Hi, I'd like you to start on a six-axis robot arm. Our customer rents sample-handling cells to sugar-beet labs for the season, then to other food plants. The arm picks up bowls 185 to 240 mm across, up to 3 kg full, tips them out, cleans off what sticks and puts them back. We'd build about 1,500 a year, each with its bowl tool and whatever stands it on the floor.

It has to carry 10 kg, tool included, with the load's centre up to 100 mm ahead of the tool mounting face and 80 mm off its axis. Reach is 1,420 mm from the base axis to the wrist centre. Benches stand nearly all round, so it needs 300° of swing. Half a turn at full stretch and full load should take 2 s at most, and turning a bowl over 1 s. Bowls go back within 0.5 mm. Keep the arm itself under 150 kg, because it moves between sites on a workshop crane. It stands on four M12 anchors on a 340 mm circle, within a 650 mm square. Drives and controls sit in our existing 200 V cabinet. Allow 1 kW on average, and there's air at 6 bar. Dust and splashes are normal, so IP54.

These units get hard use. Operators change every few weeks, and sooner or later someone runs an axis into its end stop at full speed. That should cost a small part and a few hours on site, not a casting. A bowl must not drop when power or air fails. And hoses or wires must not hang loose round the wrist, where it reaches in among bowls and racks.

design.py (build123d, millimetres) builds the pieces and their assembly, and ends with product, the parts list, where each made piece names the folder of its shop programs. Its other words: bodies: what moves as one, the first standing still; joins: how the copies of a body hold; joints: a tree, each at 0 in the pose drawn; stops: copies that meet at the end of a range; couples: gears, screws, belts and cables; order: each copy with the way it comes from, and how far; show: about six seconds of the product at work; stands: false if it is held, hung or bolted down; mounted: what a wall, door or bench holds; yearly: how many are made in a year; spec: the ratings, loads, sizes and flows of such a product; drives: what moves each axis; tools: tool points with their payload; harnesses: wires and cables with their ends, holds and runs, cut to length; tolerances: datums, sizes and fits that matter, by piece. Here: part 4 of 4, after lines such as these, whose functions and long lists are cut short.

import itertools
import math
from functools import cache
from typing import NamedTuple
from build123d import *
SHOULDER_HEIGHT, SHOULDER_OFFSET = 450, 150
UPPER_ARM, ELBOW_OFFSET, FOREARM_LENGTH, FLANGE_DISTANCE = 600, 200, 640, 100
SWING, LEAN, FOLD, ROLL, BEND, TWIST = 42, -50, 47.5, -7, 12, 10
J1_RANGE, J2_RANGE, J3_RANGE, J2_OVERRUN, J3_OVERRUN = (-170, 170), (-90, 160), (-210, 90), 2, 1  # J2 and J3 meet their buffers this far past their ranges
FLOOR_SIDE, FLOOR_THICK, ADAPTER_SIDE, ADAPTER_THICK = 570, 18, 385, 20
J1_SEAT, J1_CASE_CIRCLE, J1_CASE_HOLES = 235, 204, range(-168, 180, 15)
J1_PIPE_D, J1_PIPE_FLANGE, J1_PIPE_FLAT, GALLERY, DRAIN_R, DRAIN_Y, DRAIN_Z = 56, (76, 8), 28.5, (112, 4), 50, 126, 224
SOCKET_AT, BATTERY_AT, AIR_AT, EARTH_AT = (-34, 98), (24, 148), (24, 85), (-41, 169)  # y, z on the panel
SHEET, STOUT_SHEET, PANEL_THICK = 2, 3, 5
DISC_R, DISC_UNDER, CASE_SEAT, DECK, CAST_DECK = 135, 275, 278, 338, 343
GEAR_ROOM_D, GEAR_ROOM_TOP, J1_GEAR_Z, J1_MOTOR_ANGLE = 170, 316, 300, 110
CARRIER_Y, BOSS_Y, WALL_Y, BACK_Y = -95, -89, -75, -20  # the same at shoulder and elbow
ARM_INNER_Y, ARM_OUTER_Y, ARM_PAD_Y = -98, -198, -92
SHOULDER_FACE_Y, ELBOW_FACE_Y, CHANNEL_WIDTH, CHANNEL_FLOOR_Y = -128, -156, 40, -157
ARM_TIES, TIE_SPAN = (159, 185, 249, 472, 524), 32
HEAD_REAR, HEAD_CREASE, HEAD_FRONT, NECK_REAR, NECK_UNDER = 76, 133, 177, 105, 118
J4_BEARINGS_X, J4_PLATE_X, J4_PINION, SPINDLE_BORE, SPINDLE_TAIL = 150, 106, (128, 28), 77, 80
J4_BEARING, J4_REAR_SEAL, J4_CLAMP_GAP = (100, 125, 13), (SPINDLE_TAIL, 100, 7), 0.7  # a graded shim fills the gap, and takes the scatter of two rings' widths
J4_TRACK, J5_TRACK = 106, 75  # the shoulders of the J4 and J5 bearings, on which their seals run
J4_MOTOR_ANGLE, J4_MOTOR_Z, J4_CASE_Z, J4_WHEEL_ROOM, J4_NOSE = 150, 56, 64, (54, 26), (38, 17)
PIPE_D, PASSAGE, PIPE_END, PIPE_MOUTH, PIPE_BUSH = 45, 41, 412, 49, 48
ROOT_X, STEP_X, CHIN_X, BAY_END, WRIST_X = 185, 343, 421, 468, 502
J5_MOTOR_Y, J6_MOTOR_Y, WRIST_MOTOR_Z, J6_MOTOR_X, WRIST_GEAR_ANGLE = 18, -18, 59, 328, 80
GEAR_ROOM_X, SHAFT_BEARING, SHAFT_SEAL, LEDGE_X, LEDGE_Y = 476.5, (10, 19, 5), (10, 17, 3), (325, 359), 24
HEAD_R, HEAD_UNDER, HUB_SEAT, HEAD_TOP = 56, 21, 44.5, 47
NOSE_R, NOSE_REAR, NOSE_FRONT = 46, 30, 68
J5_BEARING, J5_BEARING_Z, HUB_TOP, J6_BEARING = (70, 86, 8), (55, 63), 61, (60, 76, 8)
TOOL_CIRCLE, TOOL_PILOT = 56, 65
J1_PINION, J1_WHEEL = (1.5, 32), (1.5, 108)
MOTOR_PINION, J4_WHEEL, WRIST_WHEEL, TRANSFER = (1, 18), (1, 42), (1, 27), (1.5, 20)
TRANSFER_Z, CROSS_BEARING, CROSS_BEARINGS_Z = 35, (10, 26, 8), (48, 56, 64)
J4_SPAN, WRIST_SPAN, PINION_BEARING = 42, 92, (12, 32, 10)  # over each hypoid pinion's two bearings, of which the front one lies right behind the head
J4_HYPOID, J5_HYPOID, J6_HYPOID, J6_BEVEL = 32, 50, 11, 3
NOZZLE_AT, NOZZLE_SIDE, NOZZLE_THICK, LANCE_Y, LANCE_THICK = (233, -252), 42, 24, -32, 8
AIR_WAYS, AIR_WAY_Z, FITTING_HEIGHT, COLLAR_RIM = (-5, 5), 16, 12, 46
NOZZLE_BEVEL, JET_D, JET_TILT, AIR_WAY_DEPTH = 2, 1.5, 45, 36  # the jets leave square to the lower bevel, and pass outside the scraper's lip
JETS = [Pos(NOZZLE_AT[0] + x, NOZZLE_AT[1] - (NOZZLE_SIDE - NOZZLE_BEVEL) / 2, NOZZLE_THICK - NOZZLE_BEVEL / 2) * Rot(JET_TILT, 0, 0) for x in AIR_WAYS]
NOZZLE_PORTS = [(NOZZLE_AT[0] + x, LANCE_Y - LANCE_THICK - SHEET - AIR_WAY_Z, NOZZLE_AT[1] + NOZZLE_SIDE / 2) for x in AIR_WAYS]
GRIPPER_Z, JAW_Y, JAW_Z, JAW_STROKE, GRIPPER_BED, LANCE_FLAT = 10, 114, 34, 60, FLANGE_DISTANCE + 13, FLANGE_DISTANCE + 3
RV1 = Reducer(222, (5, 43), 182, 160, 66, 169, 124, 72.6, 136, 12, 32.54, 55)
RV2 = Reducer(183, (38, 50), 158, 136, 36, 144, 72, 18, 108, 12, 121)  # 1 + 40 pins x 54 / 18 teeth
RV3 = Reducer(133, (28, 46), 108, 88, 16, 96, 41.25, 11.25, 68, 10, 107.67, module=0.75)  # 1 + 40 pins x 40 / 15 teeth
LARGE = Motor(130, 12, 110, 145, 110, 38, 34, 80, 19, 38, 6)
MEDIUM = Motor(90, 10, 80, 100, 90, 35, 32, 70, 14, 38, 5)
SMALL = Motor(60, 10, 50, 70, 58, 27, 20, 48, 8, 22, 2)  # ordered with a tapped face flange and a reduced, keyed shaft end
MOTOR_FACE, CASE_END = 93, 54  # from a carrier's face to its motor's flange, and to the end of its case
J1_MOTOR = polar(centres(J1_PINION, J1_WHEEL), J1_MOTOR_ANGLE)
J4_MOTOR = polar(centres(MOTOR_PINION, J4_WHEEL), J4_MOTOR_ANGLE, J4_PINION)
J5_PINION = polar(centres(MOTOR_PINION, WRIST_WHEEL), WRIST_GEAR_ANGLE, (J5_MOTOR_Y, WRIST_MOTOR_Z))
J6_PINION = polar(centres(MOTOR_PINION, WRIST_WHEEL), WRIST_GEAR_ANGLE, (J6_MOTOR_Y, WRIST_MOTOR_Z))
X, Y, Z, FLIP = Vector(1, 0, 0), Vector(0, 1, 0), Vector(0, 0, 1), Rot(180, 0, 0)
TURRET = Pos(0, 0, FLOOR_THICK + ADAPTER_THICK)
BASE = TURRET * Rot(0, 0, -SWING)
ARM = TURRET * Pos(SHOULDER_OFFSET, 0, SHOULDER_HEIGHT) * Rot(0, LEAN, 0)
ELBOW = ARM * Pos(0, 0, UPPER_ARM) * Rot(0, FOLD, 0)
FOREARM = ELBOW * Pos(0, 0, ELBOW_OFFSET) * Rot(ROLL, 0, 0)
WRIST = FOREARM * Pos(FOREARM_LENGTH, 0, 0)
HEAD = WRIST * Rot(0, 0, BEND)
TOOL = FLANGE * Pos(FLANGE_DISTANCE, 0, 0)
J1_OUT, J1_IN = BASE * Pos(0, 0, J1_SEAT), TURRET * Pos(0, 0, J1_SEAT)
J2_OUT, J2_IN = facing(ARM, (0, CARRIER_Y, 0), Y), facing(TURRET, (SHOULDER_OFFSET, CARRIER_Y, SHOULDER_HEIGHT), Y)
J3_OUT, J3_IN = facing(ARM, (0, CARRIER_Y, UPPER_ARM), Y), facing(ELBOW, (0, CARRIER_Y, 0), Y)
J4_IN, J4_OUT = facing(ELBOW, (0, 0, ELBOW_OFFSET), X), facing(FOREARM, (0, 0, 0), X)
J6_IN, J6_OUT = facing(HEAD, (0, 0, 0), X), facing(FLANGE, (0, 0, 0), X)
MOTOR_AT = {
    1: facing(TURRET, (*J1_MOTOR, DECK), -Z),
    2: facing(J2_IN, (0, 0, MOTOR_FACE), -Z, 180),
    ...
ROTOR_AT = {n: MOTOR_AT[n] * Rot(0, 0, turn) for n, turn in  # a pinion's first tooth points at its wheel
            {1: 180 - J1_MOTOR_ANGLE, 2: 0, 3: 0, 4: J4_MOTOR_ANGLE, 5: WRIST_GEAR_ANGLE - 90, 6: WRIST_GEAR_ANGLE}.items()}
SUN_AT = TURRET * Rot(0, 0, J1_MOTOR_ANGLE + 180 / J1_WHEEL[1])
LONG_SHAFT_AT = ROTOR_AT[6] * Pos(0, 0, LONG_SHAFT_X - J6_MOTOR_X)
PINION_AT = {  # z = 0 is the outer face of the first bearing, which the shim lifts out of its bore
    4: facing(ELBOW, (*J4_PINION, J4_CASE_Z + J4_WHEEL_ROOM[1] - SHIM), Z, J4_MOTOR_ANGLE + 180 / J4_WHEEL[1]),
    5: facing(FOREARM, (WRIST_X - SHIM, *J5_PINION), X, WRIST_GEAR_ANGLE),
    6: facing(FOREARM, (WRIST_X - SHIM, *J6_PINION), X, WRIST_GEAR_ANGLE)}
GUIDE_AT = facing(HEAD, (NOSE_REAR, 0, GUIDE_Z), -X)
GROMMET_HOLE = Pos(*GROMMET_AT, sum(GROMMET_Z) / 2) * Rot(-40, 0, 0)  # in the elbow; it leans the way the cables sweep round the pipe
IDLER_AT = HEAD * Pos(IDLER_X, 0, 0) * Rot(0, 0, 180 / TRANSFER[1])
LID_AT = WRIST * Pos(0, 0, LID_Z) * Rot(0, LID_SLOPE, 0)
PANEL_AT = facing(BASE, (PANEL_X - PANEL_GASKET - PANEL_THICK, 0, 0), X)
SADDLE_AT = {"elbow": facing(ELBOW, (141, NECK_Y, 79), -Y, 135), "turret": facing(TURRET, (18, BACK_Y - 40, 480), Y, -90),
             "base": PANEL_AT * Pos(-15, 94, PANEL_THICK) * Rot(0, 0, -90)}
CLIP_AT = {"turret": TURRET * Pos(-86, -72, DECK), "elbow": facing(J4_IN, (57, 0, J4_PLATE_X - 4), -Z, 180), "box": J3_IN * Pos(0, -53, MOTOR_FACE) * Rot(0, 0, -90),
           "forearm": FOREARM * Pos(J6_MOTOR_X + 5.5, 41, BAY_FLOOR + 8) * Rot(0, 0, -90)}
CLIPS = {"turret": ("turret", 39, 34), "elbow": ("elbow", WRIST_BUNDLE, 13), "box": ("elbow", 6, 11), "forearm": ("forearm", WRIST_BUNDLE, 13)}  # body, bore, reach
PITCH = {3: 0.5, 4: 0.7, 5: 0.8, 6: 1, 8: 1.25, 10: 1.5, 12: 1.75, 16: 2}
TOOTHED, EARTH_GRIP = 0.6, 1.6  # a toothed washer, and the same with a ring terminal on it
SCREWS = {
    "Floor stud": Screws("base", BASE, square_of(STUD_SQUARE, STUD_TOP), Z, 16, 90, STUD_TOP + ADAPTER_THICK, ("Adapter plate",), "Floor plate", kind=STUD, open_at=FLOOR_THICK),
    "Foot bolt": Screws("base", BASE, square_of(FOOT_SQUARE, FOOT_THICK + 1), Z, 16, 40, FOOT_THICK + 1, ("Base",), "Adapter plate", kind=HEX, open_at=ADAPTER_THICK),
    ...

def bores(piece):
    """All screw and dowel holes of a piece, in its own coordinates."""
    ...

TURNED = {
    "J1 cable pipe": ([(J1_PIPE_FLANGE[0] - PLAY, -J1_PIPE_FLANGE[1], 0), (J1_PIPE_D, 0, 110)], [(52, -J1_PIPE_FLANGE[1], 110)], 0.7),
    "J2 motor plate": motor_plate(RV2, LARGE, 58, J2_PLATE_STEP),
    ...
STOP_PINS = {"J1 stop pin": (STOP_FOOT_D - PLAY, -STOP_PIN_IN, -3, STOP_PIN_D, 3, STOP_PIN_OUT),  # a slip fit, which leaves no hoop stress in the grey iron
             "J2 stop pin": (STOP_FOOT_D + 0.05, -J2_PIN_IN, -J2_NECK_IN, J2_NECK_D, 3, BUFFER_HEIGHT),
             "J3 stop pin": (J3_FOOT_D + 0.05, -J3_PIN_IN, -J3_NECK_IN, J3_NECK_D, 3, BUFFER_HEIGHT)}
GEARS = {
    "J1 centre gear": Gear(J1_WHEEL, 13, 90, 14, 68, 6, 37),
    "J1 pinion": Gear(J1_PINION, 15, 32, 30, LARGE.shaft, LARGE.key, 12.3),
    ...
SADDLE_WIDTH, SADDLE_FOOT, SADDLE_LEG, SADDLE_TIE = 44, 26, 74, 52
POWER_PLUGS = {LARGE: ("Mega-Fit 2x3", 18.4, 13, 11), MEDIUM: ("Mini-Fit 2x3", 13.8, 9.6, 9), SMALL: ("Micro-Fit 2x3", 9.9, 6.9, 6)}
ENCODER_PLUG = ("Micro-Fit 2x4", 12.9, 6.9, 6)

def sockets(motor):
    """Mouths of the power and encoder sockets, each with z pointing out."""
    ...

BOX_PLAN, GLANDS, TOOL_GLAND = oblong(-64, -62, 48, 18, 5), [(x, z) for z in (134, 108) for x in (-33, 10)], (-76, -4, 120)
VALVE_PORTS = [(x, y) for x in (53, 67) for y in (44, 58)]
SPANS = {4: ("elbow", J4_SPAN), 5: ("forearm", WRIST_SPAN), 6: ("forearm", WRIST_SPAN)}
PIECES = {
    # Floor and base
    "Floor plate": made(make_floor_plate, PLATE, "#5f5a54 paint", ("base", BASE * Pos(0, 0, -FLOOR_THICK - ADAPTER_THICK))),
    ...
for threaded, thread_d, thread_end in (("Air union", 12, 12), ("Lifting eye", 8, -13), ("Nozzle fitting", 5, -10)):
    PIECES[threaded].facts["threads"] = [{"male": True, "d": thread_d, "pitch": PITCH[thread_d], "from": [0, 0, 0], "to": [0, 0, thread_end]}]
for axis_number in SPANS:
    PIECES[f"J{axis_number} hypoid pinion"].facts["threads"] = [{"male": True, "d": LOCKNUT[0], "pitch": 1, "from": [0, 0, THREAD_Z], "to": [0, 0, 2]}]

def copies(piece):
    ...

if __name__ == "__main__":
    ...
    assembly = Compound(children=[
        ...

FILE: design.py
        *copies("J4 bearing outer ring"),  # J4 bearing outer ring
        *copies("J4 bearing inner ring"),  # J4 bearing inner ring
        *copies("J4 spindle"),  # J4 spindle
        *copies("J4 ring shim"),  # J4 ring shim
        *copies("J4 clamp shim"),  # J4 clamp shim
        *copies("J4 retainer shim"),  # J4 retainer shim
        *copies("J4 retainer"),  # J4 retainer
        *copies("J4 front seal"),  # J4 front seal
        *copies("J4 ring gear"),  # J4 ring gear
        *copies("J4 hypoid pinion"),  # J4 hypoid pinion
        *copies("J4 seal plate"),  # J4 seal plate
        *copies("J4 cable liner"),  # J4 cable liner
        *copies("J4 rear seal"),  # J4 rear seal
        *copies("Elbow rear cover"),  # Elbow rear cover
        *copies("Pipe collar"),  # Pipe collar
        *copies("Head grommet"),  # Head grommet
        *copies("J4 pipe"),  # J4 pipe
        *copies("Pipe bush"),  # Pipe bush
        *copies("J4 gear case"),  # J4 gear case
        *copies("J4 motor plate"),  # J4 motor plate
        *copies("J4 motor guard"),  # J4 motor guard
        *copies("Small stator"),  # Small stator
        *copies("Small rotor"),  # Small rotor
        *copies("Small brake"),  # Small brake
        *copies("Small encoder"),  # Small encoder
        *copies("Motor pinion"),  # Motor pinion
        *copies("J4 wheel"),  # J4 wheel
        *copies("Pinion bearing outer ring"),  # Pinion bearing outer ring
        *copies("Pinion bearing inner ring"),  # Pinion bearing inner ring
        *copies("Pinion shim"),  # Pinion shim
        *copies("Pinion locknut"),  # Pinion locknut
        *copies("J4 bearing cap"),  # J4 bearing cap
        *copies("Wrist bearing cap"),  # Wrist bearing cap
        *copies("Cross shaft bearing outer ring"),  # Cross shaft bearing outer ring
        *copies("Cross shaft bearing inner ring"),  # Cross shaft bearing inner ring
        *copies("Shaft bearing outer ring"),  # Shaft bearing outer ring
        *copies("Shaft bearing inner ring"),  # Shaft bearing inner ring
        *copies("J6 shaft seal"),  # J6 shaft seal
        *copies("Short inner spacer"),  # Short inner spacer
        *copies("Short outer spacer"),  # Short outer spacer
        *copies("Key"),  # Key
        *copies("Cross shaft washer"),  # Cross shaft washer
        *copies("Dowel"),  # Dowel
        *copies("J3 carrier dowel"),  # J3 carrier dowel
        *copies("Forearm"),  # Forearm
        *copies("Forearm cover"),  # Forearm cover
        *copies("J6 motor bracket"),  # J6 motor bracket
        *copies("J6 drive shaft"),  # J6 drive shaft
        *copies("J6 coupling"),  # J6 coupling
        *copies("Wrist housing"),  # Wrist housing
        *copies("Wrist cover"),  # Wrist cover
        *copies("Wrist wheel"),  # Wrist wheel
        *copies("Long inner spacer"),  # Long inner spacer
        *copies("Long outer spacer"),  # Long outer spacer
        *copies("J5 hypoid pinion"),  # J5 hypoid pinion
        *copies("J6 hypoid pinion"),  # J6 hypoid pinion
        *copies("J5 bearing outer ring"),  # J5 bearing outer ring
        *copies("J5 bearing inner ring"),  # J5 bearing inner ring
        *copies("J5 retainer"),  # J5 retainer
        *copies("J5 ring shim"),  # J5 ring shim
        *copies("J5 clamp shim"),  # J5 clamp shim
        *copies("J6 clamp shim"),  # J6 clamp shim
        *copies("Cross bearing shim"),  # Cross bearing shim
        *copies("J6 ring shim"),  # J6 ring shim
        *copies("Bevel pinion shim"),  # Bevel pinion shim
        *copies("Bevel ring shim"),  # Bevel ring shim
        *copies("J5 seal"),  # J5 seal
        *copies("J5 hub"),  # J5 hub
        *copies("J5 ring gear"),  # J5 ring gear
        *copies("J5 ring dowel"),  # J5 ring dowel
        *copies("J6 ring gear"),  # J6 ring gear
        *copies("Transfer gear"),  # Transfer gear
        *copies("Idler gear"),  # Idler gear
        *copies("Idler axle"),  # Idler axle
        *copies("J6 bevel pinion"),  # J6 bevel pinion
        *copies("J6 bevel ring"),  # J6 bevel ring
        *copies("Wrist head"),  # Wrist head
        *copies("Conduit guide"),  # Conduit guide
        *copies("J6 bearing outer ring"),  # J6 bearing outer ring
        *copies("J6 bearing inner ring"),  # J6 bearing inner ring
        *copies("J6 retainer"),  # J6 retainer
        *copies("J6 seal"),  # J6 seal
        *copies("J6 rear seal"),  # J6 rear seal
        *copies("Tool flange"),  # Tool flange
        *copies("Terminal box"),  # Terminal box
        *copies("Box lid"),  # Box lid
        *copies("Valve block"),  # Valve block
        *copies("Tool adapter"),  # Tool adapter
        *copies("Conduit collar"),  # Conduit collar
        *copies("Gripper body"),  # Gripper body
        *copies("Gripper jaw"),  # Gripper jaw
        *copies("Finger"),  # Finger
        *copies("Finger pad"),  # Finger pad
        *copies("Lance"),  # Lance
        *copies("Scraper"),  # Scraper
        *copies("Nozzle"),  # Nozzle
        *copies("Nozzle fitting"),  # Nozzle fitting
        *copies("Floor stud"),  # Floor stud
        *copies("Foot bolt"),  # Foot bolt
        *copies("Panel screw"),  # Panel screw
        *copies("Socket screw"),  # Socket screw
        *copies("Earth screw"),  # Earth screw
        *copies("Arm earth screw"),  # Arm earth screw
        *copies("J1 dog screw"),  # J1 dog screw
        *copies("Battery box screw"),  # Battery box screw
        *copies("Battery lid screw"),  # Battery lid screw
        *copies("J1 carrier bolt"),  # J1 carrier bolt
        *copies("Turret screw"),  # Turret screw
        *copies("J1 motor screw"),  # J1 motor screw
        *copies("J1 pinion screw"),  # J1 pinion screw
        *copies("J2 carrier bolt"),  # J2 carrier bolt
        *copies("J2 case screw"),  # J2 case screw
        *copies("J2 motor screw"),  # J2 motor screw
        *copies("J2 pinion screw"),  # J2 pinion screw
        *copies("Motor cover screw"),  # Motor cover screw
        *copies("Turret clip screw"),  # Turret clip screw
        *copies("J1 grease plug"),  # J1 grease plug
        *copies("J1 drain plug"),  # J1 drain plug
        *copies("J2 grease plug"),  # J2 grease plug
        *copies("J3 grease plug"),  # J3 grease plug
        *copies("J2 drain plug"),  # J2 drain plug
        *copies("J3 drain plug"),  # J3 drain plug
        *copies("J4 grease plug"),  # J4 grease plug
        *copies("J4 drain plug"),  # J4 drain plug
        *copies("Wrist drain plug"),  # Wrist drain plug
        *copies("Arm cover screw"),  # Arm cover screw
        *copies("J3 carrier bolt"),  # J3 carrier bolt
        *copies("J3 case screw"),  # J3 case screw
        *copies("J3 motor screw"),  # J3 motor screw
        *copies("J3 pinion screw"),  # J3 pinion screw
        *copies("Elbow saddle screw"),  # Elbow saddle screw
        *copies("Turret saddle screw"),  # Turret saddle screw
        *copies("Base saddle screw"),  # Base saddle screw
        *copies("Elbow clip screw"),  # Elbow clip screw
        *copies("Box clip screw"),  # Box clip screw
        *copies("Forearm clip screw"),  # Forearm clip screw
        *copies("J4 retainer screw"),  # J4 retainer screw
        *copies("Forearm screw"),  # Forearm screw
        *copies("Seal plate screw"),  # Seal plate screw
        *copies("Rear cover screw"),  # Rear cover screw
        *copies("Collar screw"),  # Collar screw
        *copies("J4 motor screw"),  # J4 motor screw
        *copies("J4 case screw"),  # J4 case screw
        *copies("Guard screw"),  # Guard screw
        *copies("J4 bearing screw"),  # J4 bearing screw
        *copies("Wrist bearing screw"),  # Wrist bearing screw
        *copies("J4 pinion screw"),  # J4 pinion screw
        *copies("J5 pinion screw"),  # J5 pinion screw
        *copies("J6 pinion screw"),  # J6 pinion screw
        *copies("J4 wheel screw"),  # J4 wheel screw
        *copies("J5 wheel screw"),  # J5 wheel screw
        *copies("J6 wheel screw"),  # J6 wheel screw
        *copies("Transfer gear screw"),  # Transfer gear screw
        *copies("J5 motor screw"),  # J5 motor screw
        *copies("J6 motor screw"),  # J6 motor screw
        *copies("Bracket screw"),  # Bracket screw
        *copies("Upper wrist screw"),  # Upper wrist screw
        *copies("Lower wrist screw"),  # Lower wrist screw
        *copies("Forearm cover screw"),  # Forearm cover screw
        *copies("Blanking screw"),  # Blanking screw
        *copies("Keel screw"),  # Keel screw
        *copies("Crown screw"),  # Crown screw
        *copies("J5 retainer screw"),  # J5 retainer screw
        *copies("J5 ring screw"),  # J5 ring screw
        *copies("Head screw"),  # Head screw
        *copies("Wrist cover screw"),  # Wrist cover screw
        *copies("Wrist grease plug"),  # Wrist grease plug
        *copies("Wrist vent screw"),  # Wrist vent screw
        *copies("Guide screw"),  # Guide screw
        *copies("Bevel ring screw"),  # Bevel ring screw
        *copies("J6 retainer screw"),  # J6 retainer screw
        *copies("Box screw"),  # Box screw
        *copies("Box lid screw"),  # Box lid screw
        *copies("Valve screw"),  # Valve screw
        *copies("Tool screw"),  # Tool screw
        *copies("Gripper screw"),  # Gripper screw
        *copies("Lance screw"),  # Lance screw
        *copies("Nozzle screw"),  # Nozzle screw
        *copies("Near finger screw"),  # Near finger screw
        *copies("Far finger screw"),  # Far finger screw
        *copies("Near pad screw"),  # Near pad screw
        *copies("Far pad screw"),  # Far pad screw
    ])


# ---- The product
def named(*pieces):
    """The copies of these pieces; a copy's own name stands for itself."""
    return [name for piece in pieces for name in ([f"{piece}-{k + 1}" for k in range(len(PIECES[piece].places))] if piece in PIECES else [piece])]


def spot(frame, *point):
    return [round(v, 4) for v in (frame * Pos(*point)).position]


def way(frame, direction):
    return [round(v, 7) for v in ((frame * Pos(direction)).position - frame.position).normalized()]


def tapped(piece):
    return [{"male": False, "d": h.d, "pitch": PITCH[h.d], "from": spot(h.at, 0, 0, 0), "to": spot(h.at, 0, 0, -h.depth)} for h in bores(piece) if h.kind == "tap"]


def hinge(name, on, place, moves=None, limits=None, now=0):
    travel = {"range": [limit - now for limit in limits]} if limits else {}
    return {"name": name, "type": "hinge", "on": on, "moves": moves or name, "at": spot(place, 0, 0, 0), "axis": way(place, Z), **travel}


def gearing(follows, drive, ratio, follower, driver, unit=False):
    return {"follows": follows, "drive": drive, "ratio": ratio, "between": [follower, driver]} | ({"unit": True} if unit else {})


def put(frame, direction, travel, *pieces):
    """One step for each piece, or list of pieces, all from one side."""
    return [{"put": named(*([piece] if isinstance(piece, str) else piece)), "from": way(frame, direction), "travel": travel} for piece in pieces]


def led(frame, moves, *pieces):
    return [{"put": named(*pieces), "path": [[round(v * Vector(move).length, 4) for v in way(frame, Vector(move))] for move in moves]}]


def drive(*names):
    return [step for name in names for step in put(SCREWS[name].frame, SCREWS[name].axis, SCREWS[name].length + SCREWS[name].sink + 4, name)]


def bench(name, *steps):
    return [{"group": name, "steps": [step for some in steps for step in some]}]


def reducer_parts(joint):
    return [f"{joint} {part}" for part in ("pin ring", "carrier", "first disc", "second disc", "crank", "main bearing outer ring", "main bearing inner ring", "oil seal")]


def motor_parts(size, k):
    return [f"{size} {part}-{k}" for part in ("stator", "rotor", "brake", "encoder")]


def rings(piece, k=1):
    return [f"{piece} outer ring-{k}", f"{piece} inner ring-{k}"]


def main_motor(n, size, k, *pinion):
    return bench(f"J{n} motor", put(ROTOR_AT[n], Z, 10, motor_parts(size, k)), put(ROTOR_AT[n], Z, 40, *pinion), drive(f"J{n} pinion screw"))


def pinion_shaft(n, spacer, k):
    at, first = PINION_AT[n], 2 * (n - 4)
    return bench(f"J{n} pinion shaft", put(at, -Z, 120, f"J{n} hypoid pinion", rings("Pinion bearing", first + 1), f"{spacer} inner spacer-{k}", f"{spacer} outer spacer-{k}",
                                           rings("Pinion bearing", first + 2), f"Pinion locknut-{n - 3}"), put(at, X, 8, f"Key-{n - 3}"))


# Each hypoid and bevel mesh is set by two shims, picked from the measured stack: one moves the pinion along its axis, the other the ring.
# A pinion's inner and outer spacer are ground to length together and stay a pair. The locknut, at 8 N m with thread lock, closes the stack back to back,
# which gives the bearings the preload that is ground into them. The clamp shims do so at J4, and grip the inner rings at J5 and J6;
# the cross bearing shim is picked for half that nip. The J4 retainer's shim is picked twice the nip under its measured gap: the spigot closes
# the outer rings, and then the rim seats. The shims are drawn in their middle grade.
ORDER = [
    # Base and J1
    *put(BASE, Z, 80, "Floor plate"), *drive("Floor stud"), *put(BASE, Z, 90, "Adapter plate", "Base", "Washer", "Stud nut"), *drive("Foot bolt", "J1 drain plug"),
    *put(BASE, Z, 130, "J1 stop pin", "J1 buffer", "J1 carrier O-ring", "J1 pipe O-ring", "J1 cable pipe", reducer_parts("J1") + rings("J1 sun bearing")), *drive("J1 carrier bolt"),
    *bench("centre gear", put(TURRET, Z, 40, "J1 sun", "J1 centre gear", rings("Sun bearing"))),
    *bench("turret", put(TURRET, -Z, 90, "Turret", "J1 pipe seal", "J1 case O-ring", "J1 dog"), drive("J1 dog screw")),
    *put(TURRET, Z, 130, "@centre gear", "@turret"), *drive("Turret screw", "J1 grease plug"), *put(TURRET, Z, 20, "Lifting eye"),
    *put(TURRET, -Y, 90, "J2 stop pin", "J2 buffer"),  # the pins go in chilled, after the turret's screws: one stands in the driver's way
    *put(TURRET, Y, 60, "Cable saddle-2"), *drive("Turret saddle screw"), *put(TURRET, -Y, 40, "Turret clip"), *drive("Turret clip screw"),
    *main_motor(1, "Large", 1, "J1 pinion", "End washer"), *put(TURRET, Z, 60, "Large pilot O-ring-1", "@J1 motor"), *drive("J1 motor screw"),
    # J2 and J3
    *bench("upper arm", put(ARM, Y, 20, "Upper arm", "J2 carrier O-ring", "J3 carrier O-ring", "J3 carrier dowel"), put(ARM, -Y, 20, "Toothed washer-2"),
           drive("J2 grease plug", "J3 grease plug", "Arm earth screw")),
    *put(TURRET, Y, 90, reducer_parts("J2")), *put(TURRET, -Y, 70, "@upper arm"), *drive("J2 carrier bolt"),
    *bench("J2 plate", put(TURRET, -Y, 20, "J2 motor plate", "J2 case O-ring"), drive("J2 drain plug")), *put(TURRET, Y, 50, "@J2 plate"), *drive("J2 case screw"),
    *main_motor(2, "Large", 2, "J2 input gear"), *put(TURRET, Y, 60, "Large pilot O-ring-2", "@J2 motor"), *drive("J2 motor screw"),
    *bench("elbow", put(ELBOW, Y, 90, "Elbow housing", reducer_parts("J3")), put(ELBOW, -Y, 60, "J3 stop pin", "Stop buffer", "Cable saddle-1"), drive("Elbow saddle screw"),
           put(J4_IN, Z, 90, "J4 ring shim", rings("J4 bearing"), rings("J4 bearing", 2), "J4 clamp shim", "J4 retainer shim", "J4 retainer", "J4 front seal", "J4 spindle"), drive("J4 retainer screw")),
    *put(ELBOW, Y, 40, "@elbow"), *drive("J3 carrier bolt"), *put(ELBOW, Y, 50, "J3 case O-ring", "J3 motor plate"), *drive("J3 case screw", "J3 drain plug", "J4 grease plug"),
    *put(ELBOW, Y, 20, "Box clip"), *drive("Box clip screw"),
    *main_motor(3, "Medium", 1, "J3 input gear"), *put(ELBOW, Y, 60, "Medium pilot O-ring", "@J3 motor"), *drive("J3 motor screw"),
    # Forearm and J4
    *bench("J6 motor", put(FOREARM, X, 30, motor_parts("Small", 3), "J6 motor bracket", "J6 coupling"), drive("J6 motor screw")),
    *bench("J5 motor", put(FOREARM, X, 30, motor_parts("Small", 2), "Small pilot O-ring-2", "Motor pinion-2"), drive("J5 pinion screw")),
    *bench("long shaft", put(FOREARM, X, 30, "J6 drive shaft", rings("Shaft bearing")), put(LONG_SHAFT_AT, X, 8, ["Key-4", "Key-5"]), put(FOREARM, X, 30, "Motor pinion-3"), drive("J6 pinion screw")),
    *bench("forearm", put(FOREARM, -X, 240, "Forearm", "Pipe bush"), put(FOREARM, X, 40, "J6 shaft seal"), put(FOREARM, Z, 100, ["Dowel-8", "Dowel-9"]),
           led(FOREARM, [(-26, 0, 0), (0, 0, 100)], "@J5 motor"), drive("J5 motor screw"),
           put(FOREARM, Z, 100, "@J6 motor", "Forearm clip"), drive("Bracket screw", "Forearm clip screw", "Blanking screw", "Keel screw"), put(FOREARM, X, 180, "@long shaft", ["Dowel-1", "Dowel-2"])),
    *put(FOREARM, X, 20, "@forearm"), *put(FOREARM, -X, 90, "J4 ring gear"), *drive("Forearm screw"),
    *pinion_shaft(4, "Short", 1),
    *bench("J4 gear case", put(ELBOW, -Z, 100, "J4 gear case", "Pinion shim-1", "@J4 pinion shaft", "J4 bearing cap"), drive("J4 bearing screw"), put(ELBOW, -Z, 40, "J4 wheel"), drive("J4 wheel screw"),
           put(ELBOW, Z, 10, ["Dowel-3", "Dowel-4"])),
    *bench("J4 motor", put(ELBOW, Z, 30, motor_parts("Small", 1), "Small pilot O-ring-1", "J4 motor plate", "Motor pinion-1"), drive("J4 motor screw", "J4 pinion screw", "J4 drain plug"),
           put(ELBOW, Z, 10, ["Dowel-6", "Dowel-7"])),
    *put(ELBOW, -Z, 60, "@J4 gear case", "@J4 motor"), *drive("J4 case screw"), *put(ELBOW, -Z, 180, "J4 motor guard"), *drive("Guard screw"),
    *bench("seal plate", put(J4_IN, Z, 130, "J4 seal plate", "J4 cable liner", "J4 rear seal")), *put(J4_IN, -Z, 160, "@seal plate"), *drive("Seal plate screw"),
    *put(J4_IN, -Z, 40, "Head grommet", "Elbow clip"), *drive("Elbow clip screw"),
    # Wrist
    *pinion_shaft(5, "Long", 1), *pinion_shaft(6, "Long", 2),
    *bench("idler", put(HEAD, Z, 20, "J6 bevel pinion", "Idler gear")),
    *bench("head", put(J6_IN, Z, 40, "Wrist head", "J6 rear seal", "Bevel ring shim"), drive("Wrist drain plug")),
    *bench("flange", put(J6_OUT, -Z, 30, "Tool flange", "J6 clamp shim", rings("J6 bearing"), "J6 bevel ring"), drive("Bevel ring screw")),
    *bench("wrist", put(WRIST, -Z, 40, "Wrist housing", "J5 ring shim", rings("J5 bearing"), "J5 retainer", "J5 seal"), drive("J5 retainer screw"), put(WRIST, -Z, 30, "J5 hub", "Idler axle"),
           put(WRIST, Z, 70, "Cross bearing shim", rings("Cross shaft bearing"), rings("Cross shaft bearing", 2), "J5 clamp shim", "J5 ring gear", "J5 ring dowel"), drive("J5 ring screw"),
           put(WRIST, Z, 80, "J6 ring shim", "J6 ring gear"), put(WRIST, -Z, 30, "Transfer gear", "Cross shaft washer"), drive("Transfer gear screw"),
           put(FOREARM, -X, 130, ["Pinion shim-2", "Pinion shim-3"], "@J5 pinion shaft", "@J6 pinion shaft", "Wrist bearing cap"), drive("Wrist bearing screw"),
           put(FOREARM, -X, 30, "Wrist wheel"), drive("J5 wheel screw", "J6 wheel screw"),
           put(LID_AT, Z, 20, "Wrist cover"), drive("Wrist cover screw", "Wrist grease plug", "Wrist vent screw")),
    *put(FOREARM, X, 40, "@wrist"), *drive("Upper wrist screw", "Lower wrist screw"),  # before the head, which would stand in the driver's way
    *put(WRIST, -Z, 40, "Bevel pinion shim", "@idler", "@head"), *drive("Head screw"), *put(GUIDE_AT, Z, 10, "Conduit guide"), *drive("Guide screw"),
    *put(J6_IN, Z, 60, "@flange", "J6 retainer", "J6 seal"), *drive("J6 retainer screw"),
    # Panel and covers, after the harness
    *bench("panel", put(PANEL_AT, -Z, 70, "Connector panel", "Base socket", "Battery box", "Air union"), drive("Socket screw", "Battery box screw"),
           put(PANEL_AT, Z, 90, "Panel gasket", "Cable saddle-3", "Toothed washer-1"), drive("Base saddle screw", "Earth screw")),
    *put(PANEL_AT, -Z, 90, "@panel"), *drive("Panel screw"), *put(PANEL_AT, -Z, 60, "Backup cell", "Battery lid"), *drive("Battery lid screw"), *put(PANEL_AT, -Z, 40, "Supply hood"),
    *bench("J4 pipe", put(J4_IN, -Z, 20, "J4 pipe", "Pipe collar", "Elbow rear cover", "Valve block"), drive("Collar screw", "Valve screw")),
    *put(J4_IN, -Z, 350, "@J4 pipe"), *drive("Rear cover screw"),
    *put(ELBOW, Z, 30, "Terminal box"), *drive("Box screw"), *put(ELBOW, Z, 10, "Box lid"), *drive("Box lid screw"),
    *put(ARM, -Y, 20, "Arm cable cover"), *drive("Arm cover screw"),
    *put(FOREARM, Z, 20, "Forearm cover"), *drive("Forearm cover screw", "Crown screw"), *put(TURRET, Y, 220, "Motor cover"), *drive("Motor cover screw"),
    # Tool
    *put(TOOL, X, 20, "Conduit collar", "Dowel-5", "Tool adapter"), *drive("Tool screw"),
    *put(TOOL, Z, 40, ["Gripper body", "Gripper jaw"]), *drive("Gripper screw"), *put(TOOL, -Z, 30, "Finger"), *drive("Near finger screw", "Far finger screw"),
    *put(TOOL, -Z, 20, "Finger pad"), *drive("Near pad screw", "Far pad screw"),
    *put(TOOL, -Y, 20, "Lance"), *drive("Lance screw"), *put(TOOL, -Y, 40, "Scraper", "Nozzle"), *drive("Nozzle screw"), *put(TOOL, Z, 14, "Nozzle fitting"),
]

# Supply, all from the cabinet through the base socket; the stop circuit there cuts the amplifiers and the brakes' supply.
#   200 V servo amplifiers, at the motors' full torque: J1 and J2 12 A on 2.5 mm2, J3 7.6 A on 1 mm2, J4 to J6 1.9 A on 0.34 mm2, by U, V, W and PE of each motor
#   90 V brake output: 0.1 to 0.4 A a brake, by two brake cores to each power plug
#   5 V encoder supply, 0.3 A each, with the serial pair, the screen's drain and the 6 V of the backup cells, by each encoder cable
#   24 V, 0.5 A, and the tool's signals, by the tool cable to the terminal box, and on to the valves' three coils and the gripper's switch
#   air at 6 bar, by the hose from the air union to the valves: the 5/2 works the gripper, and keeps its grip when power or air fails; the 2/2 opens and shuts the nozzle
#   earth: from one splice to the socket, the base's and the upper arm's earth screws, and the six motors, which earth turret, elbow and forearm;
#   the arm's cable cover is bonded through its four screws, whose seats are masked
AXES = {1: ("Large", 1, LARGE, 2.5, 0, 12), 2: ("Large", 2, LARGE, 2.5, 0, 12), 3: ("Medium", 1, MEDIUM, 1, 7.5, 7.6),
        **{n: ("Small", n - 3, SMALL, 0.34, 5, 1.9) for n in (4, 5, 6)}}  # motor, copy, sizes, mm2, cable (0: loose cores, which bear J1's twist), amps
EXITS = {1: (way(TURRET, -Y),) * 2, 2: (way(TURRET, Z),) * 2, 3: (way(ELBOW, X),) * 2, 4: (None, None), 5: (way(FOREARM, -X),) * 2, 6: (way(FOREARM, X),) * 2}


def motor_ends(n):
    size, k, motor = AXES[n][:3]
    plugs = (("power", "brake", POWER_PLUGS[motor][0]), ("encoder", "encoder", ENCODER_PLUG[0]))
    return {f"{end}{n}": {"on": f"{size} {part}-{k}", "by": plug, "at": spot(MOTOR_AT[n] * at, 0, 0, 0), "out": way(MOTOR_AT[n] * at, Z), "row": way(MOTOR_AT[n] * at, X),
                          "keyed": f"coded housing, marked J{n}", "fitted_in_place": True} | ({"exit": leaves} if leaves else {})
            for (end, part, plug), at, leaves in zip(plugs, sockets(motor), EXITS[n])}


SPLICES = {"PE": "earths", "BAT+": "plus", "BAT-": "minus"}


def cores(n, plug):
    """Net, colour, mm2 and amps of each pin of a motor's plug."""
    area, _, amps = AXES[n][3:]
    power = (("U", "brown", area, amps), ("V", "black", area, amps), ("W", "grey", area, amps), ("PE", "green-yellow", area, 0),
             ("BRK+", "red", min(area, 1.5), 0.4), ("BRK-", "blue", min(area, 1.5), 0.4))
    encoder = (("5V", "red", 0.25, 0.3), ("0V", "black", 0.25, 0.3), ("RD+", "white", 0.14, 0.02), ("RD-", "brown", 0.14, 0.02),
               ("BAT+", "orange", 0.14, 0.001), ("BAT-", "grey", 0.14, 0.001), ("SCREEN", "violet", 0.14, 0))
    return [(net if net in SPLICES else f"J{n} {net}", *rest) for net, *rest in (power if plug == "power" else encoder)]


TOOL_CORES = [(net, colour, 0.25, 0.5) for net, colour in (("+24V", "brown"), ("GND", "blue"), ("GRIP", "white"), ("OPEN", "grey"), ("HELD", "pink"), ("BLOW", "black"))]
LEADS = [*[(f"power{n}", f"6x{AXES[n][3]} PTFE robot cable", AXES[n][4], cores(n, "power")) for n in AXES],
         *[(f"encoder{n}", "7x0.14 screened robot cable, twisted pairs", 5, cores(n, "encoder")) for n in AXES], ("box", "6x0.25 robot cable", 5.5, TOOL_CORES)]


def arm_wiring():
    """The jackets end at the fan behind the socket. Each core goes on to a contact of its own, or to the splice of its net."""
    wires = [["PE", "base.1", "earths.1", "2.5 mm2 green-yellow flex"], ["PE", "earths.1", "earth.1", "2.5 mm2 green-yellow flex"],
             ["PE", "earths.1", "bond.1", "1.5 mm2 green-yellow PTFE flex"],
             ["BAT+", "cells.1", "plus.1", "0.25 mm2 red", 0.006], ["BAT-", "cells.2", "minus.1", "0.25 mm2 black", 0.006]]
    cables, contacts, strands = [], itertools.count(2), itertools.count(1)
    for plug, kind, d, listed in LEADS:
        jacketed = []
        for pin, (net, colour, area, amps) in enumerate(listed, 1):
            source, strand = f"{SPLICES[net]}.1" if net in SPLICES else f"base.{next(contacts)}", next(strands)
            wires.append([net, source, f"fan.{strand}" if d else f"{plug}.{pin}", f"{area} mm2 {colour} PTFE flex 600 V", amps])
            jacketed.append([net, str(strand), str(pin), f"{colour} {area} mm2", amps])
        cables += [{"kind": kind, "d": d, "from": "fan", "to": plug, "cores": jacketed}] * bool(d)
    return {"wires": wires, "cables": [*cables, hose("air", "valves", 6, "black")]}


def end(on, by, frame, point, out):
    return {"on": on, "by": by, "at": spot(frame, *point), "out": way(frame, out)}


def hold(frame, point, along, **by):
    return {**by, "at": spot(frame, *point), "along": way(frame, along)}


def clipped(name, along):
    _, bore, reach = CLIPS[name]
    return hold(CLIP_AT[name], (reach, 0, bore / 2 + 2.5), along, by=f"{name.title()} clip-1")


def saddled(body, k, bundle, along):
    return hold(SADDLE_AT[body], (0, -bundle / 2 - 0.5, SADDLE_TIE), along, tie=f"Cable saddle-{k}")


def via(frame, *points):
    return [spot(frame, *point) for point in points]


def hose(start, stop, d=5, colour="blue"):
    return {"kind": f"{colour} PU hose {d}x{d - 2}", "d": d, "from": start, "to": stop}


def sleeved(cover, *run):
    return {"via": list(run), "cover": cover}


ARM_BUNDLE, FOOT_BUNDLE, NECK_BUNDLE, ARM_JACKET = 39, 30, 26, "grey sleeve 38"
ARM_HARNESS = {
    "name": "Arm", "after": "J6 retainer screw-8",
    "ends": {"base": end("Supply hood-1", "heavy-duty 72", PANEL_AT, (*SOCKET_AT, 12), Z) | {"drawn": "Base socket-1", "amps": 16},  # pinned on the bench, before the panel closes
             "fan": {"by": "strip", **hold(PANEL_AT, (-31, 95, 38), Z)},
             **{name: {"by": "splice", **hold(PANEL_AT, (-48 + 12 * k, 160, 62), Y)} for k, name in enumerate(SPLICES.values())},
             "bond": end("Arm earth screw-1", "ring M5", ARM, (-10, CHANNEL_FLOOR_Y - TOOTHED, 574), -Z) | {"row": way(ARM, -Y)},
             "air": end("Air union-1", "fitting", PANEL_AT, (*AIR_AT, 18), Z),
             "cells": end("Battery box-1", "lead", PANEL_AT, (BATTERY_AT[0] - 29, BATTERY_AT[1], 40), -X),
             "earth": end("Earth screw-1", "ring M5", PANEL_AT, (*EARTH_AT, PANEL_THICK + TOOTHED), X) | {"row": way(PANEL_AT, Z)},
             "box": end("Terminal box-1", "lead", ELBOW, TOOL_GLAND, -X) | {"after": "Box screw-2"},
             "valves": end("Valve block-1", "fitting", ELBOW, (56, 52, ELBOW_OFFSET + 2), -Z),
             **{name: plug for n in AXES for name, plug in motor_ends(n).items()}},
    "holds": {"foot": saddled("base", 3, FOOT_BUNDLE, Z), "neck": saddled("turret", 2, NECK_BUNDLE, X), "sill": clipped("turret", -Y),
              **{f"arm{k}": hold(ARM, (0, ARM_OUTER_Y + ARM_BUNDLE / 2 + 0.5, z), Z, tie="Arm cable cover-1") for k, z in enumerate(ARM_TIES)},
              "cheek": saddled("elbow", 1, ARM_BUNDLE, -Z), "notch": hold(ELBOW, (84, -58, 120), Vector(-1, 1.5, 0)),  # the notch is a loose breakout
              "grommet": hold(ELBOW * GROMMET_HOLE, (0, 0, 0), Z, by="Head grommet-1"), "head": clipped("elbow", -Y), "bay": clipped("forearm", Y), "plate": clipped("box", Y)},
    "runs": [["base", 27, "fan", 20, "foot"], ["air", 165, *via(PANEL_AT, (12, 62, 50), (-18, 56, 32), (-34, 76, 22)), "foot"],
             *[["fan", 83, name] for name in SPLICES.values()], ["fan", 70, "cells"], ["earths", 85, "earth"],
             sleeved("braid", "foot", 800, *via(BASE, (-30, -42, 85), (30, -68, 62), (82, -20, 50), (62, 52, 52), (0, 62, 80), (-18, 22, 145), (0, 0, 240), (0, 0, 350)), "neck"),  # a slack turn in the base shares J1's twist
             ["neck", 190, *via(TURRET, (25, 10, 530), (56, 40, 480)), "power1"], ["neck", 140, *via(TURRET, (20, 25, 520)), "encoder1"],
             ["neck", 260, *via(TURRET, (45, 50, 540)), "power2"], ["neck", 280, *via(TURRET, (40, 30, 530), (76, 130, 505)), "encoder2"],
             sleeved("sleeve 38", "neck", 340, *via(TURRET, (-40, 0, 528), (-84, 14, 470), (-66, 6, 385)), "sill"),
             sleeved(ARM_JACKET, "sill", 535, *via(TURRET, (-44, -140, 345), (-5, -190, 310), (60, -215, 305), (125, -215, 345), (128, -200, 420), (90, -188, 495)), "arm0"),
             *[sleeved(ARM_JACKET, f"arm{k}", ARM_TIES[k + 1] - z, f"arm{k + 1}") for k, z in enumerate(ARM_TIES[:-1])],
             sleeved(ARM_JACKET, "arm4", 530, *via(ELBOW, (-5, -190, -10), (-20, -215, 40), (35, -225, 72), (105, -200, 85), (155, -155, 84)), "cheek"),
             ["cheek", 101, *via(ELBOW, (130, -76, 110), (105, -72, 118)), "notch"], ["arm4", 50, "bond"],
             ["notch", 226, *via(ELBOW, (60, 0, 112), (58, 70, 85)), "power3"], ["notch", 301, *via(ELBOW, (60, 0, 112), (58, 110, 75)), "encoder3"],
             ["notch", 205, *via(ELBOW, (58, -4, 100), (54, 0, 20)), "power4"], ["notch", 235, *via(ELBOW, (58, -4, 100), (52, 0, 0)), "encoder4"],
             sleeved("grey sleeve", "notch", 140, *via(ELBOW, (62, -8, 108), (36, 4, 70)), "plate", 205, *via(ELBOW, (-45, 4, 50), (-78, 2, 36), (-106, 0, 66), (-102, -3, 108)), "box"),
             ["notch", 175, *via(ELBOW, (60, 15, 130)), "valves"],
             ["notch", 90, *via(ELBOW, (84, -18, 126)), "grommet", 62, "head"],
             sleeved("braid", "head", 345, *via(ELBOW, (105, 22, 222), (135, 5, 229), (175, 15, 226), (215, 29, 203)), *via(FOREARM, (250, 36, -6), (290, 36, 24)), "bay"),
             ["bay", 118, *via(FOREARM, (354, 14, 62), (354, -10, 90)), "power5"], ["bay", 83, *via(FOREARM, (354, 15, 62)), "encoder5"],
             ["bay", 150, *via(FOREARM, (356, 32, 66), (320, 24, 90)), "power6"], ["bay", 180, *via(FOREARM, (356, 36, 66), (320, 38, 86), (280, 28, 88)), "encoder6"]],
    **arm_wiring()}
DOWN_LANCE = Vector(1, 0, -1.05)
TOOL_HOSES = {
    "name": "Tool hoses",
    "ends": {**{f"valve{k}": end("Valve block-1", "fitting", ELBOW, (*at, ELBOW_OFFSET + 38), Z) for k, at in enumerate(VALVE_PORTS)},
             **{f"tool{k}": end("Gripper body-1", "fitting", TOOL, (35, y, GRIPPER_Z), -Z) for k, y in ((0, 70), (1, 86))},
             **{f"tool{k}": end(f"Nozzle fitting-{k - 1}", "fitting", TOOL, (x, y, z + FITTING_HEIGHT), Z) for k, (x, y, z) in enumerate(NOZZLE_PORTS, 2)},
             "input": end("Valve block-1", "lead", ELBOW, (60, 66, ELBOW_OFFSET + 30), Z), "switch": end("Gripper body-1", "lead", TOOL, (35, 102, GRIPPER_Z), -Z)},
    "holds": {"arc": hold(ELBOW, (53, 49, 285), Vector(-1, 0, 2)), "mouth": hold(ELBOW, (54, 0, ELBOW_OFFSET), X),  # the conduit's free end
              "collar": hold(TOOL, (-6, 0, 0), X, by="Conduit collar-1"),
              **{name: hold(TOOL, (x, LANCE_Y - LANCE_THICK - 6, z), DOWN_LANCE, tie="Lance-1") for name, x, z in (("upper", 80, -77), ("middle", 105, -103), ("lower", 140, -140))}},
    "runs": [*[[f"valve{k}", length, "arc"] for k, length in enumerate((49, 50, 50, 51))], sleeved("ties", "arc", 230, *via(ELBOW, (15, 35, 305), (-14, 20, 270), (8, 6, 220)), "mouth"),
             sleeved("conduit 25", "mouth", 675, *via(FOREARM, (300, 0, 0), (600, 0, 0)), "collar"),
             *[["collar", 210, *via(TOOL, (65, 15, -15), (60, 65, -40)), f"tool{k}"] for k in (0, 1)],
             ["collar", 150, *via(TOOL, (54, -12, -14), (66, -42, -52)), "upper", 36, "middle", 51, "lower"], ["lower", 128, "tool2"], ["lower", 138, "tool3"],
             ["input", 65, "arc"], ["collar", 230, *via(TOOL, (65, 15, -15), (60, 75, -40)), "switch"]],
    "cables": [*[hose(f"valve{k}", f"tool{k}") for k in range(4)],
               {"kind": "2x0.14 robot cable", "d": 2.6, "from": "input", "to": "switch", "cores": [["+24V", "1", "1", "brown", 0.02], ["HELD", "2", "2", "blue", 0.02]]}]}
VALVE_LEADS = [{
    "name": f"{nets[0].title()} valve lead",
    "ends": {"box": end("Terminal box-1", "lead", ELBOW, (x, -76, z), -Y), "valve": end("Valve block-1", "lead", ELBOW, (HEAD_REAR - SHEET - 28, y, ELBOW_OFFSET + 22), -X)},
    "runs": [sleeved("grey sleeve", "box", length, *via(ELBOW, *loop, (56, -60, 184), (34, -14, 202), (12, y - 12, 214)), "valve") | {"dressed": True}],
    "cables": [{"kind": f"{len(nets)}x0.14 cable", "d": 4.2, "from": "box", "to": "valve",
                "cores": [[net, str(k), str(k), colour, 0.1] for k, (net, colour, _, _) in enumerate([core for core in TOOL_CORES if core[0] in nets], 1)]}]}
    for nets, (x, z), y, length, loop in ((("GRIP", "OPEN", "HELD", "+24V", "GND"), GLANDS[0], 44, 280, [(-20, -89, 126), (8, -86, 121), (38, -76, 136)]),
                                          (("BLOW", "GND"), GLANDS[1], 58, 238, [(24, -89, 141)]))]
SUPPLY_CABLES = [{
    "name": f"Cabinet {kind} cable",
    "ends": {"hood": end("Supply hood-1", "lead", PANEL_AT, (SOCKET_AT[0], SOCKET_AT[1] + z, -104), -Z),
             "cabinet": {"by": "open", "at": spot(BASE, x, 280, 8 - ADAPTER_THICK), "out": way(BASE, -Y)}},
    "runs": [["hood", length, *via(BASE, (-290, 10, 90), (x - 10, 150, 10)), "cabinet"]],
    "cables": [{"kind": f"robot connection cable, {kind}", "d": d, "from": "hood", "to": "cabinet"}]}
    for kind, d, z, x, length in (("power", 16, 17, -225, 430), ("signal", 13, -17, -245, 400))]

# Seats over 100, and the upper arm's, are beyond the mill's boring head: they are finished in one cut at full depth, and brought to size by gauge
SEATS = {  # H7, for bearings, reducers and motors: the diameter, and a point on the axis within it
    "Base": [(RV1.carrier, (0, 0, J1_SEAT + 1)), (J1_PIPE_FLANGE[0], (0, 0, J1_SEAT - GALLERY[1] - 2))],
    "Turret": [(RV1.case, (0, 0, CASE_SEAT + 5)), (85, (0, 0, GEAR_ROOM_TOP + 5)), (RV2.case, (SHOULDER_OFFSET, WALL_Y, SHOULDER_HEIGHT)), (LARGE.pilot, (*J1_MOTOR, DECK - 2))],
    "Upper arm": [(RV2.carrier, (0, CARRIER_Y + 1, 0)), (RV3.carrier, (0, CARRIER_Y + 1, UPPER_ARM))],
    **{f"J{n} motor plate": [(unit.case, (0, 0, CASE_END - 1)), (motor.pilot, (0, 0, MOTOR_FACE - 2))] for n, unit, motor in ((2, RV2, LARGE), (3, RV3, MEDIUM))},
    "Elbow housing": [(RV3.case, (0, WALL_Y, 0)), (J4_BEARING[1], (J4_BEARINGS_X + 5, 0, ELBOW_OFFSET))],
    "J4 gear case": [(PINION_BEARING[1], (*J4_PINION, NECK_UNDER))],
    "J4 motor plate": [(SMALL.pilot, (*J4_MOTOR, J4_MOTOR_Z + 2))],
    "Forearm": [(SPINDLE_TAIL, (ROOT_X + 2, 0, 0)), (PIPE_BUSH, (PIPE_END - 5, 0, 0)), (SMALL.pilot, (BAY_END + 2, J5_MOTOR_Y, WRIST_MOTOR_Z)),
                (SHAFT_BEARING[1], (GEAR_ROOM_X - 2, J6_MOTOR_Y, WRIST_MOTOR_Z))],
    "J6 motor bracket": [(SMALL.pilot, (J6_MOTOR_X + 2, J6_MOTOR_Y, WRIST_MOTOR_Z))],
    "Wrist housing": [(J5_BEARING[1], (FOREARM_LENGTH, 0, HUB_TOP)), *[(PINION_BEARING[1], (WRIST_X + 5, *centre)) for centre in (J5_PINION, J6_PINION)]],
    "J5 hub": [(CROSS_BEARING[1], (0, 0, CROSS_BEARINGS_Z[1]))],
    "Wrist head": [(J6_BEARING[1], (NOSE_FRONT - 5, 0, 0)), (100, (0, 0, HUB_SEAT + 1))]}
JOURNALS = {  # ground: diameter, fit. The bands in figures are of grade 5, and give the bearings' rings a light press
    "J4 spindle": [(J4_BEARING[0], [0, 0.015]), (SPINDLE_TAIL, "h6"), (J4_TRACK, "h8")],
    "J5 hub": [(J5_BEARING[0], [0, 0.013]), (J5_TRACK, "h8")],
    "Tool flange": [(J6_BEARING[0], [0, 0.013]), (TOOL_PILOT, "h6")]}
POSITIONS = {"Upper arm": (0.06, 0.09), "Forearm": (0.04, 0.06), "Elbow housing": (0.03, 0.05), "J5 hub": (0.02, 0.02)}  # of pin holes and of seats, where not the usual
TO_DRAWING = ("J5 ring gear",)  # bought, with its pin holes to the maker's drawing


def close_sizes(piece):
    """What a made piece holds closer than its general tolerance."""
    steps = {d: (start, stop) for d, start, stop in TURNED.get(piece, [()])[0]}
    pins, seats = POSITIONS.get(piece, (0.025, 0.05))
    found = [{"at": spot(h.at, 0, 0, -3), "d": h.d, "size": "H7", "position": pins if h.kind == "ream" else 0.2} for h in bores(piece) if h.kind in ("ream", "bore")]
    found += [{"at": spot(Pos(), *at), "d": d, "size": "H7", "position": seats, "ra": 1.6} for d, at in SEATS.get(piece, ())]
    found += [{"at": [0, 0, round(sum(steps[d]) / 2)], "d": d, "size": fit, "position": 0.01, "ra": 0.4} for d, fit in JOURNALS.get(piece, ())]
    if piece in GEARS:
        found.append({"at": [0, 0, GEARS[piece].length / 2], "d": GEARS[piece].bore, "size": "H6", "ra": 0.4})
    if piece in STOP_PINS:
        found.append({"at": [0, 0, STOP_PINS[piece][1] + 10], "d": STOP_PINS[piece][0], "size": "h5"})
    if piece.endswith("spacer"):
        found += [{"at": [d / 2 - 1, 0, stop], "place": 0.003, "ra": 0.4} for d, (_, stop) in steps.items()]
    return found


BODIES = {}
for piece_name, listed in PIECES.items():
    for copy_name, (body_name, _) in zip(named(piece_name), listed.places):
        BODIES.setdefault(body_name, []).append(copy_name)

product = {
    "name": "Six-axis industrial robot arm, 10 kg, hollow wrist",
    "yearly": 1500,
    "pieces": {name: piece.facts | ({"threads": piece.facts.get("threads", []) + tapped(name)} if tapped(name) else {}) for name, piece in PIECES.items()},
    "bodies": BODIES,
    "joins": [[f"{a}-1", f"{b}-1", "press"] for a, b in (  # lip seals are sold about 0.2 over their bores, and drawn at nominal size
        ("J1 pipe seal", "Turret"), ("J4 front seal", "J4 retainer"), ("J4 rear seal", "J4 seal plate"), ("J5 seal", "J5 retainer"), ("J6 seal", "J6 retainer"),
        ("J6 rear seal", "Wrist head"), ("J6 shaft seal", "Forearm"), ("J4 cable liner", "J4 seal plate"), ("J1 buffer", "J1 stop pin"), ("Idler axle", "J5 hub"),
        ("J3 stop pin", "Elbow housing"), ("Stop buffer", "J3 stop pin"), ("Pipe bush", "Forearm"), ("J3 carrier dowel", "Upper arm"), ("J1 centre gear", "J1 sun"), ("Idler gear", "J6 bevel pinion"))]
    + [[f"Dowel-{k}", "Forearm-1", "press"] for k in (8, 9)]
    + [[a, b, "press"] for k in (1, 2) for a, b in ((f"J2 stop pin-{k}", "Turret-1"), (f"J2 buffer-{k}", f"J2 stop pin-{k}"), (f"J5 ring dowel-{k}", "J5 hub-1"))]
    + [["J4 pipe-1", "Pipe collar-1", "glue"], ["J1 stop pin-1", "Base-1", "glue"]]  # retaining compound, against a shoulder
    + [["Head grommet-1", "Elbow housing-1", "glue"]]  # bedded in silicone, which also fills the gaps between its four cables
    + [["J6 coupling-1", shaft, "clamp"] for shaft in ("Small rotor-3", "J6 drive shaft-1")],  # the bought coupling's slits and screws aren't drawn
    "joints": [
        hinge("J1", "base", J1_IN, "turret", J1_RANGE, SWING),
        hinge("J2", "turret", J2_IN, "upper arm", J2_RANGE, LEAN),
        hinge("J3", "upper arm", J3_IN, "elbow", J3_RANGE, FOLD),
        hinge("J4", "elbow", J4_IN * Pos(0, 0, J4_BEARINGS_X), "forearm", (-200, 200), ROLL - 90),
        hinge("J5", "forearm", WRIST, "wrist head", (-140, 140), BEND),  # with this wide gripper across the forearm, the controller stops near 110
        hinge("J6", "wrist head", J6_IN * Pos(0, 0, NOSE_FRONT), "flange", (-270, 270), TWIST),
        hinge("J1 sun", "turret", SUN_AT * Pos(0, 0, J1_GEAR_Z)),
        *[hinge(f"J{n} rotor", body, ROTOR_AT[n]) for n, body in enumerate(("turret", "turret", "elbow", "elbow", "forearm", "forearm"), 1)],
        *[hinge(f"J{n} pinion", body, PINION_AT[n]) for n, (body, _) in SPANS.items()],
        hinge("J6 cross shaft", "wrist head", HEAD * Pos(0, 0, 55)), hinge("J6 idler", "wrist head", IDLER_AT * Pos(0, 0, 36)),
        *[{"name": jaw, "type": "slide", "on": "flange", "moves": jaw, "at": spot(TOOL, 50, -side * JAW_Y, JAW_Z), "axis": way(TOOL, Y * side), "range": [0, JAW_STROKE]}
          for jaw, side in (("near jaw", 1), ("far jaw", -1))]],
    "stops": [{"joint": jaw, "at": at, "between": [f"Gripper jaw-{k}", "Gripper body-1"]} for k, jaw in ((1, "near jaw"), (2, "far jaw")) for at in (0, JAW_STROKE)],
    "couples": [  # the J6 train crosses the J5 axis, so its motor also turns with J5, which these ratios leave out
        gearing("J1 sun", "J1", -RV1.ratio, "J1 sun-1", "J1 crank-1", True),
        gearing("J1 rotor", "J1 sun", J1_WHEEL[1] / J1_PINION[1], "J1 pinion-1", "J1 centre gear-1"),
        gearing("J2 rotor", "J2", -RV2.ratio, "J2 input gear-1", "J2 crank-1", True),
        gearing("J3 rotor", "J3", RV3.ratio, "J3 input gear-1", "J3 crank-1", True),
        gearing("J4 pinion", "J4", J4_HYPOID, "J4 hypoid pinion-1", "J4 ring gear-1", True),
        gearing("J4 rotor", "J4 pinion", -J4_WHEEL[1] / MOTOR_PINION[1], "Motor pinion-1", "J4 wheel-1"),
        gearing("J5 pinion", "J5", J5_HYPOID, "J5 hypoid pinion-1", "J5 ring gear-1", True),
        gearing("J5 rotor", "J5 pinion", -WRIST_WHEEL[1] / MOTOR_PINION[1], "Motor pinion-2", "Wrist wheel-1"),
        gearing("J6 idler", "J6", -J6_BEVEL, "J6 bevel pinion-1", "J6 bevel ring-1", True),
        gearing("J6 cross shaft", "J6 idler", -1, "Transfer gear-1", "Idler gear-1"),
        gearing("J6 pinion", "J6 cross shaft", J6_HYPOID, "J6 hypoid pinion-1", "J6 ring gear-1", True),
        gearing("J6 rotor", "J6 pinion", -WRIST_WHEEL[1] / MOTOR_PINION[1], "Motor pinion-3", "Wrist wheel-2")],
    "drives": [  # J1 to J3: the reducers' catalogue ratings, which their motors exceed; J4 to J6: motor x ratio x efficiency
        *[{"joint": f"J{n}", "by": motor_parts(*AXES[n][:2])[:2], "rated": rated, "peak": peak, "speed": speed, "brake": True} | ({"with": "J5"} if n == 6 else {})
          for n, rated, peak, speed in ((1, 490, 1225, 210), (2, 600, 1500, 190), (3, 245, 612, 210), (4, 36, 100, 400), (5, 34, 95, 400), (6, 18, 45, 600))],
        *[{"joint": jaw, "by": ["Gripper body-1", f"Gripper jaw-{k}"], "rated": 219, "peak": 250, "speed": 150} for k, jaw in ((1, "near jaw"), (2, "far jaw"))]],
    "tools": [{"on": "Tool flange-1", "at": spot(TOOL, 0, 0, 0), "payload_kg": 10}],  # the drawn tool counts toward it
    "harnesses": [ARM_HARNESS, TOOL_HOSES, *VALVE_LEADS, *SUPPLY_CABLES],
    "order": ORDER,
    "show": [
        {"move": {"J1": -35, "J2": 75, "J3": -50, "J4": 97, "J5": 10, "J6": -100}, "seconds": 1.4},
        {"move": {"near jaw": 45, "far jaw": 45}, "seconds": 0.4},
        {"move": {"J1": 110, "J2": 45, "J3": -65, "J5": -35}, "seconds": 1.7},
        {"move": {"J6": 70}, "seconds": 0.9},
        {"move": {"J1": 0, "J2": 0, "J3": 0, "J4": 0, "J5": 0, "J6": 0, "near jaw": 0, "far jaw": 0}, "seconds": 1.7}],
    "stands": False, "mounted": ["Floor plate-1"],  # by four countersunk M12 anchors, which belong to the floor
    "tolerances": {name: {"general": "ISO 2768-mK", "features": close_sizes(name)} for name, piece in PIECES.items() if ("folder" in piece.facts or name in TO_DRAWING) and close_sizes(name)},
    "spec": {"grams": 204000, "volts": 200, "watts": 1000, "ip": 54,  # the robot's 130 kg, with 69 kg of plates and 5 kg of tool
             "flows": [{"of": "air", "bar": 6, "bore": JET_D, "in": spot(TOOL, x, y, z + FITTING_HEIGHT - 2), "out": spot(PIECES["Nozzle"].places[0][1] * jet, 0, 0, -1)}
                       for (x, y, z), jet in zip(NOZZLE_PORTS, JETS)]},
}
